We want a bare quadcopter frame in the catalogue, sold as a kit to first-person-view racing pilots, flying clubs and school drone groups. They fit their own gear, so it has to take what they already own. Make it 280 mm motor to motor on the diagonal, for 5 or 6 inch (152 mm) propellers. Motors are the 18xx to 22xx sizes: M2 screws on 12 to 16 mm, M3 on 16 to 19 mm, 28 mm across, with a 7 mm shaft clip underneath. Flight controllers have M3 holes on a 30.5 mm square, larger boards on 40 to 45 mm. The pilot's camera is a 32 mm board with M2 holes on a 24 to 28 mm square. Also leave room for a receiver, a video transmitter, a 220 g battery on 20 mm straps, and an 80 g action camera. At 170 Hz, the rotor speed in hover, that camera should get no more than a quarter of the shake.

A finished craft weighs up to 650 g and each motor pulls 11 N. It must survive a flat 10 g landing and a 20 N sideways knock at any foot. Keep the bare frame under 150 g and 100 mm tall. The kit ships flat in a carton 250 x 100 x 30 mm inside. After a crash, pilots should replace only what broke, at the field, with pocket tools.

We expect 3,000 kits a year at about $45 retail, so aim for $18 in parts and cutting. We have a general workshop with printers, a lathe, a laser, CNC mills and routers, plus outside suppliers for moulding, casting, sheet metal, composites, rubber and standard hardware.

# The design

**What the frame has to carry**

At full throttle the four motors pull 44 N on 0.65 kg, or 68 N on each kilogram carried. The 220 g battery then presses with 15 N and the 80 g camera with 5.4 N. A 10 g landing puts 0.65 × 98 / 4 = 16 N on each leg. The skid adds 20 N sideways at a foot.

**Decisions**

1. **Motor rectangle: 217.6 mm across, 176.2 mm along.** A square layout puts the motors 198 mm apart. Six-inch propellers then leave 45.6 mm between their tips, too little for a board with holes on 45 mm. Turning the diagonal to 39° from the cross axis leaves 65.2 mm, so a 56 mm body clears each tip by 4.6 mm. Fore and aft the tips clear by 24 mm. At 32° they would overlap.

2. **Separate arms between two plates.** A one-piece cross saves screws, but it measures about 246 x 204 mm, doesn't fit the carton, and is scrap after one broken arm. Separate arms solve both. They are swept 25° from the cross axis and don't point at the centre. Along its axis, an arm then runs 89 mm from motor to body side, against 104 mm at 39°. The front and rear roots also stay about 74 mm apart, which leaves the middle free for boards.

3. **Carbon-epoxy sheet.** I specify 3K twill laminate of at least 50 GPa and 500 MPa in bending. The same shapes in aluminium would add at least 60 g and break the mass limit. Glass-filled nylon arms could be moulded cheaply at 12,000 a year, but at roughly 9 GPa they would bend over five times as far.

4. **Arms 3 mm thick, 24 mm wide.** The weakest section is at the innermost window, 81 mm from the motor, where 13 mm of width is left: 11 × 81 / (13 × 3² / 6) = 46 MPa. Stiffness sets the thickness. A solid arm would rise 11 × 83³ / (3 × 50,000 × 54) = 0.8 mm. With its windows I estimate 1.2 mm. At 2 mm thick it would rise 3.4 times as far.

5. **An arm root that fits every corner.** The plates overlap each arm by 18 mm. Thrust levers the root against them, with at least 11 × 101 / 18 = 62 N at the outer edge. Two M3 screws, 14 mm apart, clamp plate, arm and plate with lock nuts. A third screw runs up into a post. The arm has a hole for it on either hand, so one pattern and one spare serve all four corners.

6. **One standoff for posts and legs.** A 37 mm gap between the decks takes the 32 mm camera. The same stock M3 standoff, 5 mm in diameter, makes six posts and four legs. Moulded legs would need a tool and another stock item, which the $18 aim doesn't favour. Standoffs of 45 mm in both places would make the frame 105 mm tall. The legs stand 29 mm inboard of the motors, so a landing bends the last window with 16 × 52 = 832 N·mm, less than the 891 N·mm from thrust.

7. **Lower deck open where hands and wires go.** The main plate carries the boards and runs 54 mm past the top plate, as an open shelf for receiver and transmitter. The clamp plate below has 6.5 mm of clear width under every board hole, for a 5.7 mm screw head and its key. Beside an M3 hole in its spine, that leaves about 9 mm of material across its narrowest section. If the front motors' moment is taken as a couple between the two plates, 4.5 mm apart, each carries 22 × 65 / 4.5 = 320 N, or 24 MPa there.

8. **Action camera on rubber.** A rigid mount passes on all the shake. Four stock silicone damping balls of 3 N/mm carry a small deck 5 mm above the top plate. With the 2 g deck, the camera floats at √(12,000 / 0.082) / 2π = 61 Hz. At 170 Hz it gets 1 / ((170/61)² − 1) = 15% of vertical shake. At full throttle it sinks 5.4 / 12 = 0.45 mm.

9. **Pilot's camera plate held without brackets.** It stands on edge between the decks, with two tabs in each. Its shoulders are 0.1 mm taller than the posts, so the nose screws spring both decks onto it.

**Cutting the sheet**

- All six shapes are flat and routed with diamond-coated tools. At 3,000 kits this needs no moulds. A laser would char the resin.
- Two thicknesses cover everything: 3 mm for arms, 1.5 mm for plates.
- Inside corners are at least 0.8 mm in radius, so a 1.6 mm cutter reaches them.
- Holes come first, then windows, and the outline last, while the sheet still holds the piece.
- Standoffs, damping balls, button screws and lock nuts are bought.

**Wires and straps**

- Two openings in the middle of the main plate line up with 16 x 12 mm wire ways in the clamp plate.
- Two 8.5 mm square holes in the top plate pass camera leads.
- Strap slots lie inside the body's edge, so straps stay away from the propellers.

**Putting it together**

1. Push eight M3 x 12 screws through the main plate and turn it over onto a nest that holds them upright.
2. Add arms, clamp plate and lock nuts. The nuts go on before the neighbouring post screws, whose heads would block the socket.
3. Fit the lower post screws and six posts, then the leg screws and legs. Screws in standoffs take removable thread locker.
4. Stand the camera plate in its slots.
5. Button the damping balls into the top plate and the deck onto them. Lower this over the tabs and fit six screws.

To change an arm, the pilot moves its motor, speed controller and leg across, takes out one post screw, two nuts and two root screws, and slides the arm out. The top plate stays on. Each front arm has one root screw under it, which needs a short-armed key.

**Check against the brief**

- 280 mm diagonal, 6 inch propellers: met, 4.6 mm from tip to body at the closest.
- Motor, controller, board and camera patterns: met. The arm has M2 slots for 12 to 16 mm, M3 slots for 16 to 19 mm and a 7.5 mm hole for the shaft clip. The main plate has M3 holes on 30.5 mm and slots for 40 to 45 mm, the camera plate M2 slots for 24 to 28 mm.
- Receiver, transmitter, battery and straps: met, with the 54 mm tail shelf and 88 mm of top plate behind the lead holes.
- 11 N thrust: met by calculation, 46 MPa in the arm against 500.
- Landing and skid: to be tested. Together they bend the arm's last window to (832 + 20 × 38.5) / 19.5 = 82 MPa. The leg's 10 mm² end face is the weak spot, at an estimated 170 MPa with preload.
- Camera shake: 15% for 80 g by calculation, to be tested. A 39 g camera gets about 34%, the price of one stock rubber.
- Mass under 150 g: met at 124 g. Denser sheet could bring it to about 134 g.
- Height under 100 mm: met, 89 mm.
- Carton: met, the longest piece is 225 mm and the widest 78 mm. Five plates, one layer of arms and the 13 mm damping balls stack to 7.5 + 3 + 13 = 23.5 mm of the 30.
- Field repair: met, with a 2 mm key, a 5.5 mm nut driver, small pliers to hold the round standoffs, and the key for the motor's own screws.
- 3,000 kits a year: suits routing and stock hardware.
- $18: not costed. One arm pattern, two sheet thicknesses, no moulds and a shared standoff serve it, but sheet, routing time and hardware must be priced before release.

Two more trade-offs remain. The camera plate's grip depends on posts within 0.05 mm of length. The damping balls also stand 2.5 mm above the deck, so a camera wider than the 26 mm between them needs a thicker pad.

design.py (build123d, millimetres) builds the pieces and their assembly, and ends with product, the parts list, where each made piece names the folder of its shop programs. Its other words: bodies: what moves as one, the first standing still; joins: how the copies of a body hold; joints: a tree, each at 0 in the pose drawn; springs: their two ends; order: each copy with the way it comes from, and how far; show: about six seconds of the product at work; carries: the load of its use; yearly: how many are made in a year; spec: the ratings, loads, sizes and flows of such a product; turn: leaves its place by turning; drives: what moves each axis; tools: tool points with their payload.

FILE: design.py
"""280 mm quadcopter frame kit: routed plates and arms, red standoffs, and a camera deck on rubber dampers. The nose points to -y."""
from math import cos, radians, sin, sqrt, tan

from build123d import *


# Sheet and holes
# All plates and arms are cut from carbon sheet of at least this modulus and strength in bending, with its fibres along and across each piece.
# At full thrust an arm then rises 1.2 mm and sees 46 MPa at its last window; with motor and propeller it rings at 82 Hz.
SHEET, SHEET_GPA, SHEET_MPA = "3K twill carbon-epoxy laminate", 50, 500
SHOP_GRADE = "phenolic laminate"
PLATE_T = 1.5
ARM_T = 3
SCREW_HOLE = 3.2  # M3 clearance
LEAD_IN = 0.3  # at the upper mouths of screw and damper holes, except under a post or spacer
M2_SLOT, M3_SLOT = 2.1, 3.1
TIGHT_R = 0.8  # the smallest inside corner

# Layout
WHEELBASE, DIAGONAL_ANGLE = 280, 39
MOTOR_X = WHEELBASE / 2 * cos(radians(DIAGONAL_ANGLE))
MOTOR_Y = WHEELBASE / 2 * sin(radians(DIAGONAL_ANGLE))
SWEEP = 25  # of each arm from the cross axis
BODY_W, CORNER_R = 56, 4.5
POST_X, POST_Y, NOSE_POST_Y = 24, 41.5, -106

# Standoff: a stock multirotor part, its length within 0.05; six posts and four legs
STANDOFF_D, STANDOFF_L, STANDOFF_CHAMFER = 5, 37, 0.1
THREAD_D, THREAD_PITCH = 3, 0.5
THREAD_DEPTH, TAP_DRILL_DEPTH, DRILL_POINT = 8, 10, 118
THREAD_MOUTH = 3.2  # leaves an end face of 10 mm2: tightened and in a skid it presses with 170 MPa, a third of what carbon sheet bears
STANDOFF_ENDS = [(0, 1), (STANDOFF_L, -1)]  # each end face, and the way into it

# Arm: x runs outward from the motor axis
ARM_W, PAD_D, PAD_BLEND = 24, 28, 5
ROOT_END, ROOT_R = -101, 7
ROOT_SCREW_X, ROOT_SCREW_PITCH = -89.5, 14
LEG_X = -29
SHAFT_HOLE = 7.5
M2_MOTOR, M3_MOTOR = (12, 16), (16, 19)  # screw crosses of 18xx and 22xx motors
VENT_AT, VENT_L, VENT_W = 11, 5.2, 2.2
TRUSS_X = -48.8  # the middle of the cross
TRUSS_WINDOW = [(2.5, 2.7, 1.2), (25.5, 9, 0.9), (2.5, 9, 2.5)]  # corners are (x, y, radius); from the middle of the cross
ARM_WINDOWS = [  # halves, on the centre line
    [(-14.2, 6.3, TIGHT_R), (-23.5, 3.8, TIGHT_R)],
    [(-34.5, 2.7, TIGHT_R), (-44.2, 0, TIGHT_R)],
    [(-56.2, 0, TIGHT_R), (-67.7, 2.8, TIGHT_R)],
    [(-73.6, 3.7, TIGHT_R), (-81.8, 5.7, TIGHT_R)],
]

# Shared by the long plates
LOBE_X, LOBE_Y, LOBE_R = -83, -13.2, 1  # the lobe's corner, in the arm's axes
LOBE_START = 27.5  # where it leaves the side of the plate
STRAP_X, STRAP_W = 21.5, 3
RECESS, RECESS_X, RECESS_RAMP, RECESS_R = 3.5, 12, 6.5, 6  # the hollow between a plate's rear ears
CROSS_SLOPE = 0.65  # crossed ribs: across per along
CROSS_END_APEX, CROSS_SIDE_APEX, CROSS_R = 3.5, 1.5, 1.5

# Main plate
MAIN_NOSE, MAIN_TAIL = -124.5, 100.5
MAIN_CROSS_Y, MAIN_CROSS = (-72.5, 49.5), (30, 45, 2.3)  # width, length, radius of the side windows
BAY_Y, BAY_W, BAY_L, BAY_R = (-34.5, 86.3), 30, 16, 2
MAIN_STRAP_PITCH, MAIN_STRAP_L = 77, 26
NOSE_SLOT_Y, NOSE_SLOT_L = -110.5, 20
STACK_PITCH = 30.5  # standard flight controller square, M3
BOARD_PITCH = (40, 45)  # larger controller and distribution boards, M3
WIRE_HOLE_Y, WIRE_HOLE_D = -10.5, 11
WIRE_WINDOW = [(12.5, 7, TIGHT_R), (0, 13.2, 5)]

# Clamp plate
CLAMP_END = 64  # its waist is as wide as the main plate
SPINE_W, RIB_W = 8, 7.5
CLAMP_BAR, CLAMP_WINDOW_END, CLAMP_WINDOW_R = 9, 51.5, 2.2
ACCESS_W, ACCESS_R, ACCESS_BLEND = 6.5, 3, 1  # an M3 head and its key pass under every board hole and slot of the main plate
CLAMP_RAIL_X = (STACK_PITCH + ACCESS_W) / 2
WIRE_WAY_W, WIRE_WAY_L, WIRE_WAY_RIM = 16, 12, 4.5  # under the main plate's wire hole and wire window
CLAMP_STRAP_L = 21  # for a 20 mm battery strap
SPINE_HOLE_Y = 23

# Top plate
TOP_NOSE, TOP_TAIL = -111, 46.5
CHEVRON = [(0, -18, 2.5), (14, 3, 6), (14, 13.7, 2), (0, 2, 3)]
CHEVRON_PITCH = 25
TOP_STRAP_PITCH, TOP_STRAP_L = 26.5, 20.5
LEAD_HOLE_X, LEAD_HOLE_Y, LEAD_HOLE, LEAD_HOLE_R = 10.2, -46.2, 8.5, 1
TOP_CROSS_Y, TOP_CROSS = -75, (26, 42, 1.5)

# Camera plate
CAMERA_W = 41
CAMERA_PINCH = 0.1  # its shoulders are so much taller than the posts: the nose screws spring both plates onto them
TAB_X, TAB_W, TAB_H = 9.3, 8, 2.2
TAB_LEAD = 0.4
TAB_SLOT_W, TAB_SLOT_L = PLATE_T + 0.1, 9.2  # cut to the measured sheet: until it is pinched, a tab has 0.1 of play fore and aft and 0.15 sideways
LENS_D, LENS_NOTCH_D = 25, 6
CAMERA_PITCH = (24, 28)  # 32 mm board camera, M2
TIE_NOTCH_W, TIE_NOTCH_H = 3.4, 1.3

# Camera deck
DECK_Y, DECK_W, DECK_L = -79, 27, 45
DAMPER_PITCH_X, DAMPER_PITCH_Y = 37, 40
EAR_R, EAR_ROOT, EAR_BLEND = 5.3, 7.5, 1.5
DECK_HOLE = 6
DECK_END_WINDOW = [(2, 5.5, 2), (12.8, 17.8, 1)]
DECK_SIDE_WINDOW = [(9.6, 6.8, TIGHT_R), (5, 1.8, 1.5)]

# Damper: a stock thin-walled camera damping ball of 40 Shore A and 3 N/mm. On four, an 80 g camera floats at 60 Hz, and gets 15% of the rotors' 170 Hz in hover.
FLANGE_D, FLANGE_T, FLANGE_R = 11, 2.5, 0.5
BELLY_D, BELLY_H = 10, 5
DAMPER_L = BELLY_H + 2 * (PLATE_T + FLANGE_T)
SHOULDER_D, BELLY_WALL = 8, 0.8
DAMPER_BORE = 3.5
SEAM_W, SEAM_H = 0.2, 0.1  # the mould's parting line
DAMPER_HOLE = 6.5
NECK_BORE = 5  # open at the lower end
NECK_D = DAMPER_HOLE + 0.4  # the rubber grips its holes
DECK_TILT, DECK_TWIST = 4, 3  # degrees that the rubber gives: 1.4 mm at a damper

# ISO 7380 M3 button head screws, ISO 10511 M3 lock nuts
HEAD_D, HEAD_H, HEAD_RIM, HEAD_TOP, KEY_AF, KEY_DEPTH, TIP_CHAMFER = 5.7, 1.65, 0.25, 2.6, 2, 1.1, 0.35
POST_SCREW_L, LEG_SCREW_L, ROOT_SCREW_L = 6, 8, 12
NUT_AF, NUT_HEX_H, NUT_H, NUT_COLLAR_D, NUT_EDGE = 5.5, 2.4, 4, 5.2, 0.4

# What the frame carries
CAMERA_KG, BATTERY_KG, CRAFT_KG = 0.08, 0.22, 0.65
THRUST = 11  # newtons, a 2205 motor on four cells at full throttle
CLIMB = 4 * THRUST / CRAFT_KG  # newtons on each kilogram at full throttle
LANDING, SKID = 16, 20  # newtons on one leg: upward in a landing of 10 g, and sideways

# Undersides, above the floor
ARM_Z = STANDOFF_L
CLAMP_Z = ARM_Z - PLATE_T
MAIN_Z = ARM_Z + ARM_T
POST_Z = MAIN_Z + PLATE_T
TOP_Z = POST_Z + STANDOFF_L
DECK_Z = TOP_Z + PLATE_T + BELLY_H

# Places
QUARTERS = [(1, -1), (-1, -1), (-1, 1), (1, 1)]
ARM_PLACES = [Location((sx * MOTOR_X, sy * MOTOR_Y), sy * (90 - sx * (90 - SWEEP))) for sx, sy in QUARTERS]
ROOT_SCREWS = [(arm * Pos(ROOT_SCREW_X, s * ROOT_SCREW_PITCH / 2)).position for arm in ARM_PLACES for s in (1, -1)]
LEGS = [(arm * Pos(LEG_X, 0)).position for arm in ARM_PLACES]
ROOT_POSTS = [Vector(sx * POST_X, sy * POST_Y) for sx, sy in QUARTERS]
NOSE_POSTS = [Vector(s * POST_X, NOSE_POST_Y) for s in (1, -1)]
POSTS = ROOT_POSTS + NOSE_POSTS
STACK_HOLES = [Vector(sx * STACK_PITCH / 2, sy * STACK_PITCH / 2) for sx, sy in QUARTERS]
DECK_EARS = [Vector(sx * DAMPER_PITCH_X / 2, sy * DAMPER_PITCH_Y / 2) for sx, sy in QUARTERS]
DAMPERS = [ear + Vector(0, DECK_Y) for ear in DECK_EARS]
TAB_SLOTS = [(s * TAB_X, NOSE_POST_Y) for s in (1, -1)]
ROOT_POST_ON_ARM = (ARM_PLACES[-1].inverse() * Pos(POST_X, POST_Y)).position
LOBE = (ARM_PLACES[-1] * Pos(LOBE_X, LOBE_Y)).position
LOBE_END = LOBE.Y + (LOBE.X - BODY_W / 2) / tan(radians(SWEEP))


def about_y(half):
    """Corners of a figure that is symmetric about the y axis."""
    return half + [(-x, y, r) for x, y, r in reversed(half) if x]


def about_x(half):
    """Corners of a figure that is symmetric about the x axis."""
    return half + [(x, -y, r) for x, y, r in reversed(half) if y]


def rounded(corners):
    """A polygon with a radius of its own at each corner."""
    with BuildSketch() as figure:
        Polygon(*[(x, y) for x, y, _ in corners], align=None)
        for x, y, radius in corners:
            if radius:
                fillet(figure.vertices().sort_by_distance((x, y, 0))[0], radius)
    return figure.sketch


def screw_slots(pitches, width, diagonal, square=False):
    """Four radial slots for screws between two pitches, on a cross or at the corners of a square."""
    near, far = (p / 2 * (sqrt(2) if square else 1) for p in pitches)
    with BuildSketch() as slots:
        with PolarLocations((near + far) / 2, 4, 45 if diagonal else 0):
            SlotCenterToCenter(far - near, width)
    return slots.sketch


def crossed_ribs(width, length, radius):
    """Four triangular windows that leave a cross of ribs."""
    end = about_y([(0, CROSS_END_APEX, CROSS_R), ((length / 2 - CROSS_END_APEX) * CROSS_SLOPE, length / 2, CROSS_R)])
    side = about_x([(width / 2, (width / 2 - CROSS_SIDE_APEX) / CROSS_SLOPE, radius), (CROSS_SIDE_APEX, 0, radius)])
    with BuildSketch() as windows:
        with PolarLocations(0, 2):
            add(rounded(end))
            add(rounded(side))
    return windows.sketch


def lobe_corners(end_radius):
    """One lobe, from the waist outward: its outer edge is square to the arm."""
    return [(BODY_W / 2, LOBE_START, 2), (LOBE.X, LOBE.Y, LOBE_R), (BODY_W / 2, LOBE_END, end_radius)]


def recess_corners(end):
    """From a plate's rear ear in to the hollow between the ears."""
    return [(RECESS_X + RECESS_RAMP, end, RECESS_R), (RECESS_X, end - RECESS, RECESS_R)]


def make_arm():
    with BuildPart() as arm:
        with BuildSketch() as outline:
            add(rounded(about_x([(0, ARM_W / 2, 0), (ROOT_END, ARM_W / 2, ROOT_R)])))
            Circle(PAD_D / 2)
            fillet(outline.vertices().filter_by_position(Axis.X, -PAD_D / 2, -1), PAD_BLEND)
        extrude(amount=ARM_T, dir=(0, 0, 1))
        with BuildSketch():  # motor pad
            Circle(SHAFT_HOLE / 2)
            add(screw_slots(M2_MOTOR, M2_SLOT, diagonal=False))
            add(screw_slots(M3_MOTOR, M3_SLOT, diagonal=True))
            with PolarLocations(VENT_AT, 4):
                SlotOverall(VENT_L, VENT_W, rotation=90)
        extrude(amount=ARM_T, dir=(0, 0, 1), mode=Mode.SUBTRACT)
        with BuildSketch():  # truss
            with Locations((TRUSS_X, 0)):
                for sx, sy in QUARTERS:
                    add(rounded([(sx * x, sy * y, r) for x, y, r in TRUSS_WINDOW]))
            for half in ARM_WINDOWS:
                add(rounded(about_x(half)))
        extrude(amount=ARM_T, dir=(0, 0, 1), mode=Mode.SUBTRACT)
        with Locations((0, 0, ARM_T)):
            with Locations((LEG_X, 0), *[(ROOT_SCREW_X, s * ROOT_SCREW_PITCH / 2) for s in (1, -1)]):
                CounterSinkHole(SCREW_HOLE / 2, SCREW_HOLE / 2 + LEAD_IN, counter_sink_angle=90)
            with Locations(*[(ROOT_POST_ON_ARM.X, s * ROOT_POST_ON_ARM.Y) for s in (1, -1)]):  # post screw, either hand
                CounterSinkHole(SCREW_HOLE / 2, SCREW_HOLE / 2 + LEAD_IN, counter_sink_angle=90)
    return arm.part


def make_main_plate():
    rear_lobe = lobe_corners(2)
    front_lobe = [(x, -y, r) for x, y, r in reversed(rear_lobe)]
    with BuildPart() as plate:
        with BuildSketch():
            add(rounded(about_y([(BODY_W / 2, MAIN_NOSE, CORNER_R), *front_lobe, *rear_lobe, (BODY_W / 2, MAIN_TAIL, CORNER_R)])))
        extrude(amount=PLATE_T, dir=(0, 0, 1))
        with BuildSketch():  # windows
            with Locations(*[(0, y) for y in MAIN_CROSS_Y]):
                add(crossed_ribs(*MAIN_CROSS))
            with Locations(*[(0, y) for y in BAY_Y]):
                RectangleRounded(BAY_W, BAY_L, BAY_R)
            with Locations((0, WIRE_HOLE_Y)):
                Circle(WIRE_HOLE_D / 2)
            add(rounded(about_y(WIRE_WINDOW)))
        extrude(amount=PLATE_T, dir=(0, 0, 1), mode=Mode.SUBTRACT)
        with BuildSketch():  # slots for straps, boards and the camera plate
            with GridLocations(2 * STRAP_X, MAIN_STRAP_PITCH, 2, 3):
                SlotOverall(MAIN_STRAP_L, STRAP_W, rotation=90)
            with Locations((0, NOSE_SLOT_Y)):
                SlotOverall(NOSE_SLOT_L, STRAP_W, rotation=90)
            add(screw_slots(BOARD_PITCH, M3_SLOT, diagonal=True, square=True))
            with Locations(*TAB_SLOTS):
                SlotOverall(TAB_SLOT_L, TAB_SLOT_W)
        extrude(amount=PLATE_T, dir=(0, 0, 1), mode=Mode.SUBTRACT)
        with Locations((0, 0, PLATE_T)):
            with Locations(*ROOT_SCREWS):
                CounterSinkHole(SCREW_HOLE / 2, SCREW_HOLE / 2 + LEAD_IN, counter_sink_angle=90)
            with Locations(*POSTS, *STACK_HOLES):  # plain, so that posts and spacers stand on their whole end face
                Hole(SCREW_HOLE / 2)
    return plate.part


def make_clamp_plate():
    def rib_edge(x, side):  # the ribs run in line with the arms
        return MOTOR_Y - (MOTOR_X - x) * tan(radians(SWEEP)) + side * RIB_W / 2 / cos(radians(SWEEP))

    ear_x = BODY_W / 2 + (LOBE_END - CLAMP_END) * tan(radians(SWEEP))
    quarter = [*lobe_corners(0)[:2], (ear_x, CLAMP_END, 1), *recess_corners(CLAMP_END)]
    fork_x, fork_y = CLAMP_RAIL_X - ACCESS_W, abs(WIRE_HOLE_Y) + WIRE_WAY_L / 2 + WIRE_WAY_RIM  # the spine forks round the wire ways
    reach, slant = BOARD_PITCH[1] / 2, ACCESS_W / sqrt(2)
    bay = [(CLAMP_RAIL_X, CLAMP_RAIL_X - slant, ACCESS_BLEND), (reach + slant, reach, ACCESS_R), (reach, reach + slant, ACCESS_R),
           (CLAMP_RAIL_X, CLAMP_RAIL_X + slant, ACCESS_BLEND)]  # on the diagonal, under a board slot
    side_window = bay + [(x, y, CLAMP_WINDOW_R) for x, y in (
        (CLAMP_RAIL_X, rib_edge(CLAMP_RAIL_X, -1)), (SPINE_W / 2, rib_edge(SPINE_W / 2, -1)), (SPINE_W / 2, fork_y),
        (fork_x, fork_y), (fork_x, CLAMP_BAR), (CLAMP_RAIL_X, CLAMP_BAR))]
    end_window = [(0, rib_edge(0, 1)), ((CLAMP_WINDOW_END - rib_edge(0, 1)) / tan(radians(SWEEP)), CLAMP_WINDOW_END)]
    with BuildPart() as plate:
        with BuildSketch():
            add(rounded(about_y([(x, -y, r) for x, y, r in reversed(quarter)] + quarter)))
        extrude(amount=PLATE_T, dir=(0, 0, 1))
        with BuildSketch():  # side and end windows, wire ways and strap slots
            for sx, sy in QUARTERS:
                add(rounded([(sx * x, sy * y, r) for x, y, r in side_window]))
            with PolarLocations(0, 2):
                add(rounded(about_y([(x, y, CLAMP_WINDOW_R) for x, y in end_window])))
            with Locations((0, WIRE_HOLE_Y), (0, -WIRE_HOLE_Y)):
                RectangleRounded(WIRE_WAY_W, WIRE_WAY_L, CLAMP_WINDOW_R)
            with PolarLocations(STRAP_X, 2):
                SlotOverall(CLAMP_STRAP_L, STRAP_W, rotation=90)
        extrude(amount=PLATE_T, dir=(0, 0, 1), mode=Mode.SUBTRACT)
        with Locations((0, 0, PLATE_T)):
            with Locations(*ROOT_SCREWS, *ROOT_POSTS, (0, SPINE_HOLE_Y), (0, -SPINE_HOLE_Y)):
                CounterSinkHole(SCREW_HOLE / 2, SCREW_HOLE / 2 + LEAD_IN, counter_sink_angle=90)
    return plate.part


def make_top_plate():
    with BuildPart() as plate:
        with BuildSketch():
            add(rounded(about_y([(BODY_W / 2, TOP_NOSE, CORNER_R), (BODY_W / 2, TOP_TAIL, CORNER_R), *recess_corners(TOP_TAIL)])))
        extrude(amount=PLATE_T, dir=(0, 0, 1))
        with BuildSketch():  # windows
            with GridLocations(0, CHEVRON_PITCH, 1, 3):
                add(rounded(about_y(CHEVRON)))
            with Locations((0, TOP_CROSS_Y)):
                add(crossed_ribs(*TOP_CROSS))
            with Locations((LEAD_HOLE_X, LEAD_HOLE_Y), (-LEAD_HOLE_X, LEAD_HOLE_Y)):
                RectangleRounded(LEAD_HOLE, LEAD_HOLE, LEAD_HOLE_R)
        extrude(amount=PLATE_T, dir=(0, 0, 1), mode=Mode.SUBTRACT)
        with BuildSketch():  # slots for straps and the camera plate
            with GridLocations(2 * STRAP_X, TOP_STRAP_PITCH, 2, 3):
                SlotOverall(TOP_STRAP_L, STRAP_W, rotation=90)
            with Locations((STRAP_X, DECK_Y), (-STRAP_X, DECK_Y)):
                SlotOverall(TOP_STRAP_L, STRAP_W, rotation=90)
            with Locations(*TAB_SLOTS):
                SlotOverall(TAB_SLOT_L, TAB_SLOT_W)
        extrude(amount=PLATE_T, dir=(0, 0, 1), mode=Mode.SUBTRACT)
        with Locations((0, 0, PLATE_T)):
            with Locations(*POSTS):
                CounterSinkHole(SCREW_HOLE / 2, SCREW_HOLE / 2 + LEAD_IN, counter_sink_angle=90)
            with Locations(*DAMPERS):
                CounterSinkHole(DAMPER_HOLE / 2, DAMPER_HOLE / 2 + LEAD_IN, counter_sink_angle=90)
    return plate.part


def make_camera_plate():
    """Lies flat about its lens axis; y is up when it is fitted."""
    shoulder = (STANDOFF_L + CAMERA_PINCH) / 2
    with BuildPart() as plate:
        with BuildSketch() as outline:
            RectangleRounded(CAMERA_W, 2 * shoulder, 1)
            with GridLocations(2 * TAB_X, 0, 2, 1):
                Rectangle(TAB_W, 2 * (shoulder + TAB_H))
            tips = outline.vertices().group_by(Axis.Y)
            chamfer(tips[0] + tips[-1], TAB_LEAD)
            with GridLocations(2 * TAB_X, 2 * shoulder, 2, 2):  # reliefs at the roots of the tabs
                with GridLocations(TAB_W + 2 * TIGHT_R, 0, 2, 1):
                    Circle(TIGHT_R, mode=Mode.SUBTRACT)
            with Locations((0, -shoulder)):  # lets a tie pass over the nose slot
                RectangleRounded(TIE_NOTCH_W, 2 * TIE_NOTCH_H, TIGHT_R, mode=Mode.SUBTRACT)
        extrude(amount=PLATE_T, dir=(0, 0, 1))
        with BuildSketch():
            Circle(LENS_D / 2)
            with PolarLocations(LENS_D / 2, 2):
                Circle(LENS_NOTCH_D / 2)
            add(screw_slots(CAMERA_PITCH, M2_SLOT, diagonal=True, square=True))
        extrude(amount=PLATE_T, dir=(0, 0, 1), mode=Mode.SUBTRACT)
    return plate.part


def make_camera_deck():
    ear_x, ear_y = DAMPER_PITCH_X / 2, DAMPER_PITCH_Y / 2
    flank = ear_x + EAR_R - DECK_W / 2  # each ear's flank leaves the side at 45 degrees
    quarter = [(DECK_W / 2, EAR_ROOT, EAR_BLEND), (ear_x + EAR_R, EAR_ROOT + flank, EAR_R), (ear_x + EAR_R, ear_y, 0), (ear_x, DECK_L / 2, 0)]
    with BuildPart() as deck:
        with BuildSketch() as outline:
            add(rounded(about_y([(x, -y, r) for x, y, r in reversed(quarter)] + quarter)))
            with Locations(*DECK_EARS):
                Circle(EAR_R)
            fillet([v for v in outline.vertices() if abs(abs(v.Y) - DECK_L / 2) < 1e-6 and abs(v.X) < ear_x], EAR_BLEND)
        extrude(amount=PLATE_T, dir=(0, 0, 1))
        with BuildSketch():
            Circle(DECK_HOLE / 2)
            with PolarLocations(0, 2):
                add(rounded(about_y(DECK_END_WINDOW)))
                add(rounded(about_x(DECK_SIDE_WINDOW)))
        extrude(amount=PLATE_T, dir=(0, 0, 1), mode=Mode.SUBTRACT)
        with Locations((0, 0, PLATE_T)):
            with Locations(*DECK_EARS):
                CounterSinkHole(DAMPER_HOLE / 2, DAMPER_HOLE / 2 + LEAD_IN, counter_sink_angle=90)
    return deck.part


def make_standoff():
    tap_drill = (THREAD_D - THREAD_PITCH) / 2
    point = tap_drill / tan(radians(DRILL_POINT / 2))
    with BuildPart() as standoff:
        Cylinder(STANDOFF_D / 2, STANDOFF_L, align=(Align.CENTER, Align.CENTER, Align.MIN))
        chamfer(standoff.edges().filter_by(GeomType.CIRCLE), STANDOFF_CHAMFER)
        with BuildSketch(Plane.XZ):  # M3 in both ends
            for end, way in STANDOFF_ENDS:
                hole = [(0, 0), (THREAD_MOUTH / 2, 0), (THREAD_D / 2, (THREAD_MOUTH - THREAD_D) / 2), (THREAD_D / 2, THREAD_DEPTH),
                        (tap_drill, THREAD_DEPTH), (tap_drill, TAP_DRILL_DEPTH), (0, TAP_DRILL_DEPTH + point)]
                Polygon(*[(r, end + way * z) for r, z in hole][::way], align=None)
        revolve(axis=Axis.Z, mode=Mode.SUBTRACT)
    return standoff.part


def make_damper():
    """A hollow spool about the middle of its belly."""
    belly, neck, end = BELLY_H / 2, BELLY_H / 2 + PLATE_T, DAMPER_L / 2
    with BuildPart() as damper:
        with BuildSketch(Plane.XZ) as section:
            with BuildLine():
                for s in (1, -1):
                    Polyline((SHOULDER_D / 2, s * belly), (NECK_D / 2, s * belly), (NECK_D / 2, s * neck), (FLANGE_D / 2, s * neck),
                             (FLANGE_D / 2, s * end))
                Polyline((FLANGE_D / 2, end), (DAMPER_BORE / 2, end), (DAMPER_BORE / 2, neck), (NECK_BORE / 2, belly))
                Polyline((FLANGE_D / 2, -end), (NECK_BORE / 2, -end), (NECK_BORE / 2, -belly))
                ThreePointArc((SHOULDER_D / 2, -belly), (BELLY_D / 2, 0), (SHOULDER_D / 2, belly))
                ThreePointArc((NECK_BORE / 2, -belly), (BELLY_D / 2 - BELLY_WALL, 0), (NECK_BORE / 2, belly))
            make_face()
            fillet(section.vertices().group_by(Axis.X)[-1], FLANGE_R)
        revolve(axis=Axis.Z)
        with BuildSketch(Plane.YZ):  # the seam, across each flange and down its rim
            for s, bore in ((1, DAMPER_BORE), (-1, NECK_BORE)):
                for side in (1, -1):
                    inner, outer = side * (bore / 2 + SEAM_H), side * (FLANGE_D / 2 + SEAM_H)
                    low, high = s * (neck + FLANGE_R), s * (end + SEAM_H)
                    add(rounded([(inner, low, 0), (outer, low, 0), (outer, high, FLANGE_R + SEAM_H), (inner, high, 0)]))
        extrude(amount=SEAM_W / 2, dir=(1, 0, 0), both=True)
    return damper.part


def make_screw(length):
    with BuildPart() as screw:
        with BuildSketch(Plane.XZ):
            with BuildLine():
                Polyline((HEAD_TOP / 2, HEAD_H), (0, HEAD_H), (0, -length), (THREAD_D / 2 - TIP_CHAMFER, -length),
                         (THREAD_D / 2, TIP_CHAMFER - length), (THREAD_D / 2, 0), (HEAD_D / 2, 0), (HEAD_D / 2, HEAD_RIM))
                RadiusArc((HEAD_TOP / 2, HEAD_H), (HEAD_D / 2, HEAD_RIM), HEAD_D / 2)
            make_face()
        revolve(axis=Axis.Z)
        with BuildSketch(Plane.XY.offset(HEAD_H)):
            RegularPolygon(KEY_AF / 2, 6, major_radius=False)
        extrude(amount=-KEY_DEPTH, mode=Mode.SUBTRACT)
    return screw.part


def make_lock_nut():
    with BuildPart() as nut:
        with BuildSketch():
            RegularPolygon(NUT_AF / 2, 6, major_radius=False)
        extrude(amount=NUT_HEX_H)
        Cylinder(NUT_COLLAR_D / 2, NUT_H, align=(Align.CENTER, Align.CENTER, Align.MIN))
        fillet(nut.edges().sort_by(Axis.Z)[-1], NUT_EDGE)
        Hole(THREAD_D / 2)
    return nut.part


if __name__ == "__main__":
    arm, standoff, damper, lock_nut = make_arm(), make_standoff(), make_damper(), make_lock_nut()
    post_screw, leg_screw, root_screw = make_screw(POST_SCREW_L), make_screw(LEG_SCREW_L), make_screw(ROOT_SCREW_L)
    from_below = Rot(180, 0, 0)
    assembly = Compound(children=[
        Location((0, 0, MAIN_Z)) * make_main_plate(),  # Main plate-1
        Location((0, 0, CLAMP_Z)) * make_clamp_plate(),  # Clamp plate-1
        Location((0, 0, TOP_Z)) * make_top_plate(),  # Top plate-1
        Location((0, NOSE_POST_Y + PLATE_T / 2, POST_Z + STANDOFF_L / 2), (90, 0, 0)) * make_camera_plate(),  # Camera plate-1
        Location((0, DECK_Y, DECK_Z)) * make_camera_deck(),  # Camera deck-1
        *[Pos(0, 0, ARM_Z) * place * arm for place in ARM_PLACES],  # Arm
        *[Pos(p.X, p.Y, POST_Z) * standoff for p in POSTS],  # Standoff
        *[Pos(p.X, p.Y, 0) * standoff for p in LEGS],  # Standoff
        *[Pos(p.X, p.Y, DECK_Z - BELLY_H / 2) * damper for p in DAMPERS],  # Damper
        *[Pos(p.X, p.Y, POST_Z) * root_screw for p in ROOT_SCREWS],  # Root screw
        *[Pos(p.X, p.Y, CLAMP_Z) * from_below * root_screw for p in ROOT_POSTS],  # Root screw
        *[Pos(p.X, p.Y, CLAMP_Z) * from_below * lock_nut for p in ROOT_SCREWS],  # Lock nut
        *[Pos(p.X, p.Y, TOP_Z + PLATE_T) * post_screw for p in POSTS],  # Post screw
        *[Pos(p.X, p.Y, MAIN_Z) * from_below * post_screw for p in NOSE_POSTS],  # Post screw
        *[Pos(p.X, p.Y, MAIN_Z) * leg_screw for p in LEGS],  # Leg screw
    ])


def copies(name, first, last):
    return [f"{name}-{n}" for n in range(first, last + 1)]


UP, DOWN = [0, 0, 1], [0, 0, -1]
CARBON = {"stock": SHEET, "material": SHOP_GRADE, "finish": "#2e3234 plastic"}
DECK_CENTRE = [0, DECK_Y, DECK_Z - BELLY_H / 2]

product = {
    "name": "280 mm carbon fibre quadcopter frame",
    "yearly": 3000,
    "pieces": {
        "Main plate": {"folder": "main_plate", **CARBON},
        "Clamp plate": {"folder": "clamp_plate", **CARBON},
        "Top plate": {"folder": "top_plate", **CARBON},
        "Camera plate": {"folder": "camera_plate", **CARBON},
        "Camera deck": {"folder": "camera_deck", **CARBON},
        "Arm": {"folder": "arm", **CARBON},
        "Standoff": {"bought": f"aluminium round standoff M{THREAD_D} x {STANDOFF_L}, female-female, outside {STANDOFF_D}, red anodised",
                     "material": "aluminium 6061-T6", "finish": "#e01e37 anodised", "grams": 1.6,
                     "threads": [{"male": False, "d": THREAD_D, "pitch": THREAD_PITCH, "from": [0, 0, end], "to": [0, 0, end + way * THREAD_DEPTH]}
                                 for end, way in STANDOFF_ENDS]},
        "Damper": {"bought": f"silicone camera damping ball {FLANGE_D} x {DAMPER_L:g} for {DAMPER_HOLE} holes in {PLATE_T} plates, 40 Shore A, 3 N/mm",
                   "material": "silicone", "finish": "black rubber", "grams": 0.7},
        "Root screw": {"bought": f"ISO7380 M3x{ROOT_SCREW_L}", "finish": "blackened steel"},
        "Post screw": {"bought": f"ISO7380 M3x{POST_SCREW_L}", "finish": "blackened steel"},
        "Leg screw": {"bought": f"ISO7380 M3x{LEG_SCREW_L}", "finish": "blackened steel"},
        "Lock nut": {"bought": "ISO10511 M3", "finish": "blackened steel"},
    },
    "bodies": {"frame": ["Main plate-1"], "deck": ["Camera deck-1"]},
    "joins": [[name, "Top plate-1", "snap"] for name in copies("Damper", 1, 4)],
    "joints": [{"name": "deck", "type": "ball", "on": "frame", "moves": "deck", "at": DECK_CENTRE, "axis": UP,
                "range": {"tilt": [-DECK_TILT, DECK_TILT], "lean": [-DECK_TILT, DECK_TILT], "turn": [-DECK_TWIST, DECK_TWIST]}}],
    "springs": [{"copy": f"Damper-{n}", "from": ["frame", [p.X, p.Y, TOP_Z + PLATE_T]], "to": ["deck", [p.X, p.Y, DECK_Z]]} for n, p in enumerate(DAMPERS, 1)],
    # The kit is sold bare: motors, propellers, boards, cables and battery are the buyer's.
    "drives": [],
    "tools": [{"on": "Camera deck-1", "at": [0, DECK_Y, DECK_Z + PLATE_T], "payload_kg": CAMERA_KG}],
    # Camera and battery in a climb at full throttle, for seconds; in hover and at rest they press with a seventh of this.
    "carries": [{"on": ["Camera deck-1"], "newtons": CAMERA_KG * CLIMB}, {"on": ["Top plate-1"], "newtons": BATTERY_KG * CLIMB}],
    # The lower deck is built upside down on a flat nest, whose hex pins hold the eight root screws upright.
    # Each screw goes in before what it holds, and is its pilot: two locate and clock each arm, all eight the clamp plate.
    "order": [
        {"put": ["Main plate-1"]},
        {"put": copies("Root screw", 1, 8), "from": UP, "travel": 15},
        {"put": copies("Arm", 1, 4), "from": DOWN, "travel": 15},
        {"put": ["Clamp plate-1"], "from": DOWN, "travel": 15},
        {"put": copies("Lock nut", 1, 8), "from": DOWN, "travel": 10},  # before the screws of the posts, whose heads would block the socket
        {"put": copies("Root screw", 9, 12) + copies("Post screw", 7, 8), "from": DOWN, "travel": 20},  # off the nest, they hang by their heads
        {"put": copies("Standoff", 1, 6), "from": UP, "travel": 10},  # a gripper spins each post onto its screw, which the driver holds
        {"put": copies("Leg screw", 1, 4), "from": UP, "travel": 45},  # right way up from here on
        {"put": copies("Standoff", 7, 10), "from": DOWN, "travel": 10},
        {"put": ["Camera plate-1"], "from": UP, "travel": 45},
        {"group": "lid", "steps": [
            {"put": ["Top plate-1"]},
            {"put": copies("Damper", 1, 4), "from": UP, "travel": 10},
            {"put": ["Camera deck-1"], "from": UP, "travel": 10},
        ]},
        {"put": ["@lid"], "from": UP, "travel": 15},
        {"put": copies("Post screw", 1, 6), "from": UP, "travel": 20},  # the two at the nose pinch the camera plate
    ],
    "show": [
        {"move": {"deck.tilt": DECK_TILT}, "seconds": 0.5},
        {"move": {"deck.tilt": -DECK_TILT}, "seconds": 0.8},
        {"move": {"deck.tilt": 0, "deck.lean": DECK_TILT}, "seconds": 0.7},
        {"move": {"deck.lean": -DECK_TILT}, "seconds": 0.8},
        {"move": {"deck.lean": 0, "deck.turn": DECK_TWIST}, "seconds": 0.7},
        {"move": {"deck.turn": -DECK_TWIST}, "seconds": 0.7},
        {"move": {"deck.turn": 0, "deck.tilt": DECK_TILT / 2}, "seconds": 0.6},
        {"move": {"deck.tilt": -DECK_TILT / 4}, "seconds": 0.6},
        {"move": {"deck.tilt": 0}, "seconds": 0.6},
    ],
    "spec": {
        "grams": 124,
        "mates": [["Main plate-1", f"holes {STACK_PITCH}"]],
        "loads": [
            *[{"on": f"Arm-{n}", "newtons": THRUST, "way": UP, "at": [place.position.X, place.position.Y, MAIN_Z]} for n, place in enumerate(ARM_PLACES, 1)],
            {"on": "Standoff-7", "newtons": LANDING, "way": UP, "at": list(LEGS[0])},
            {"on": "Standoff-7", "newtons": SKID, "way": [0, 1, 0], "at": list(LEGS[0])},
        ],
    },
}
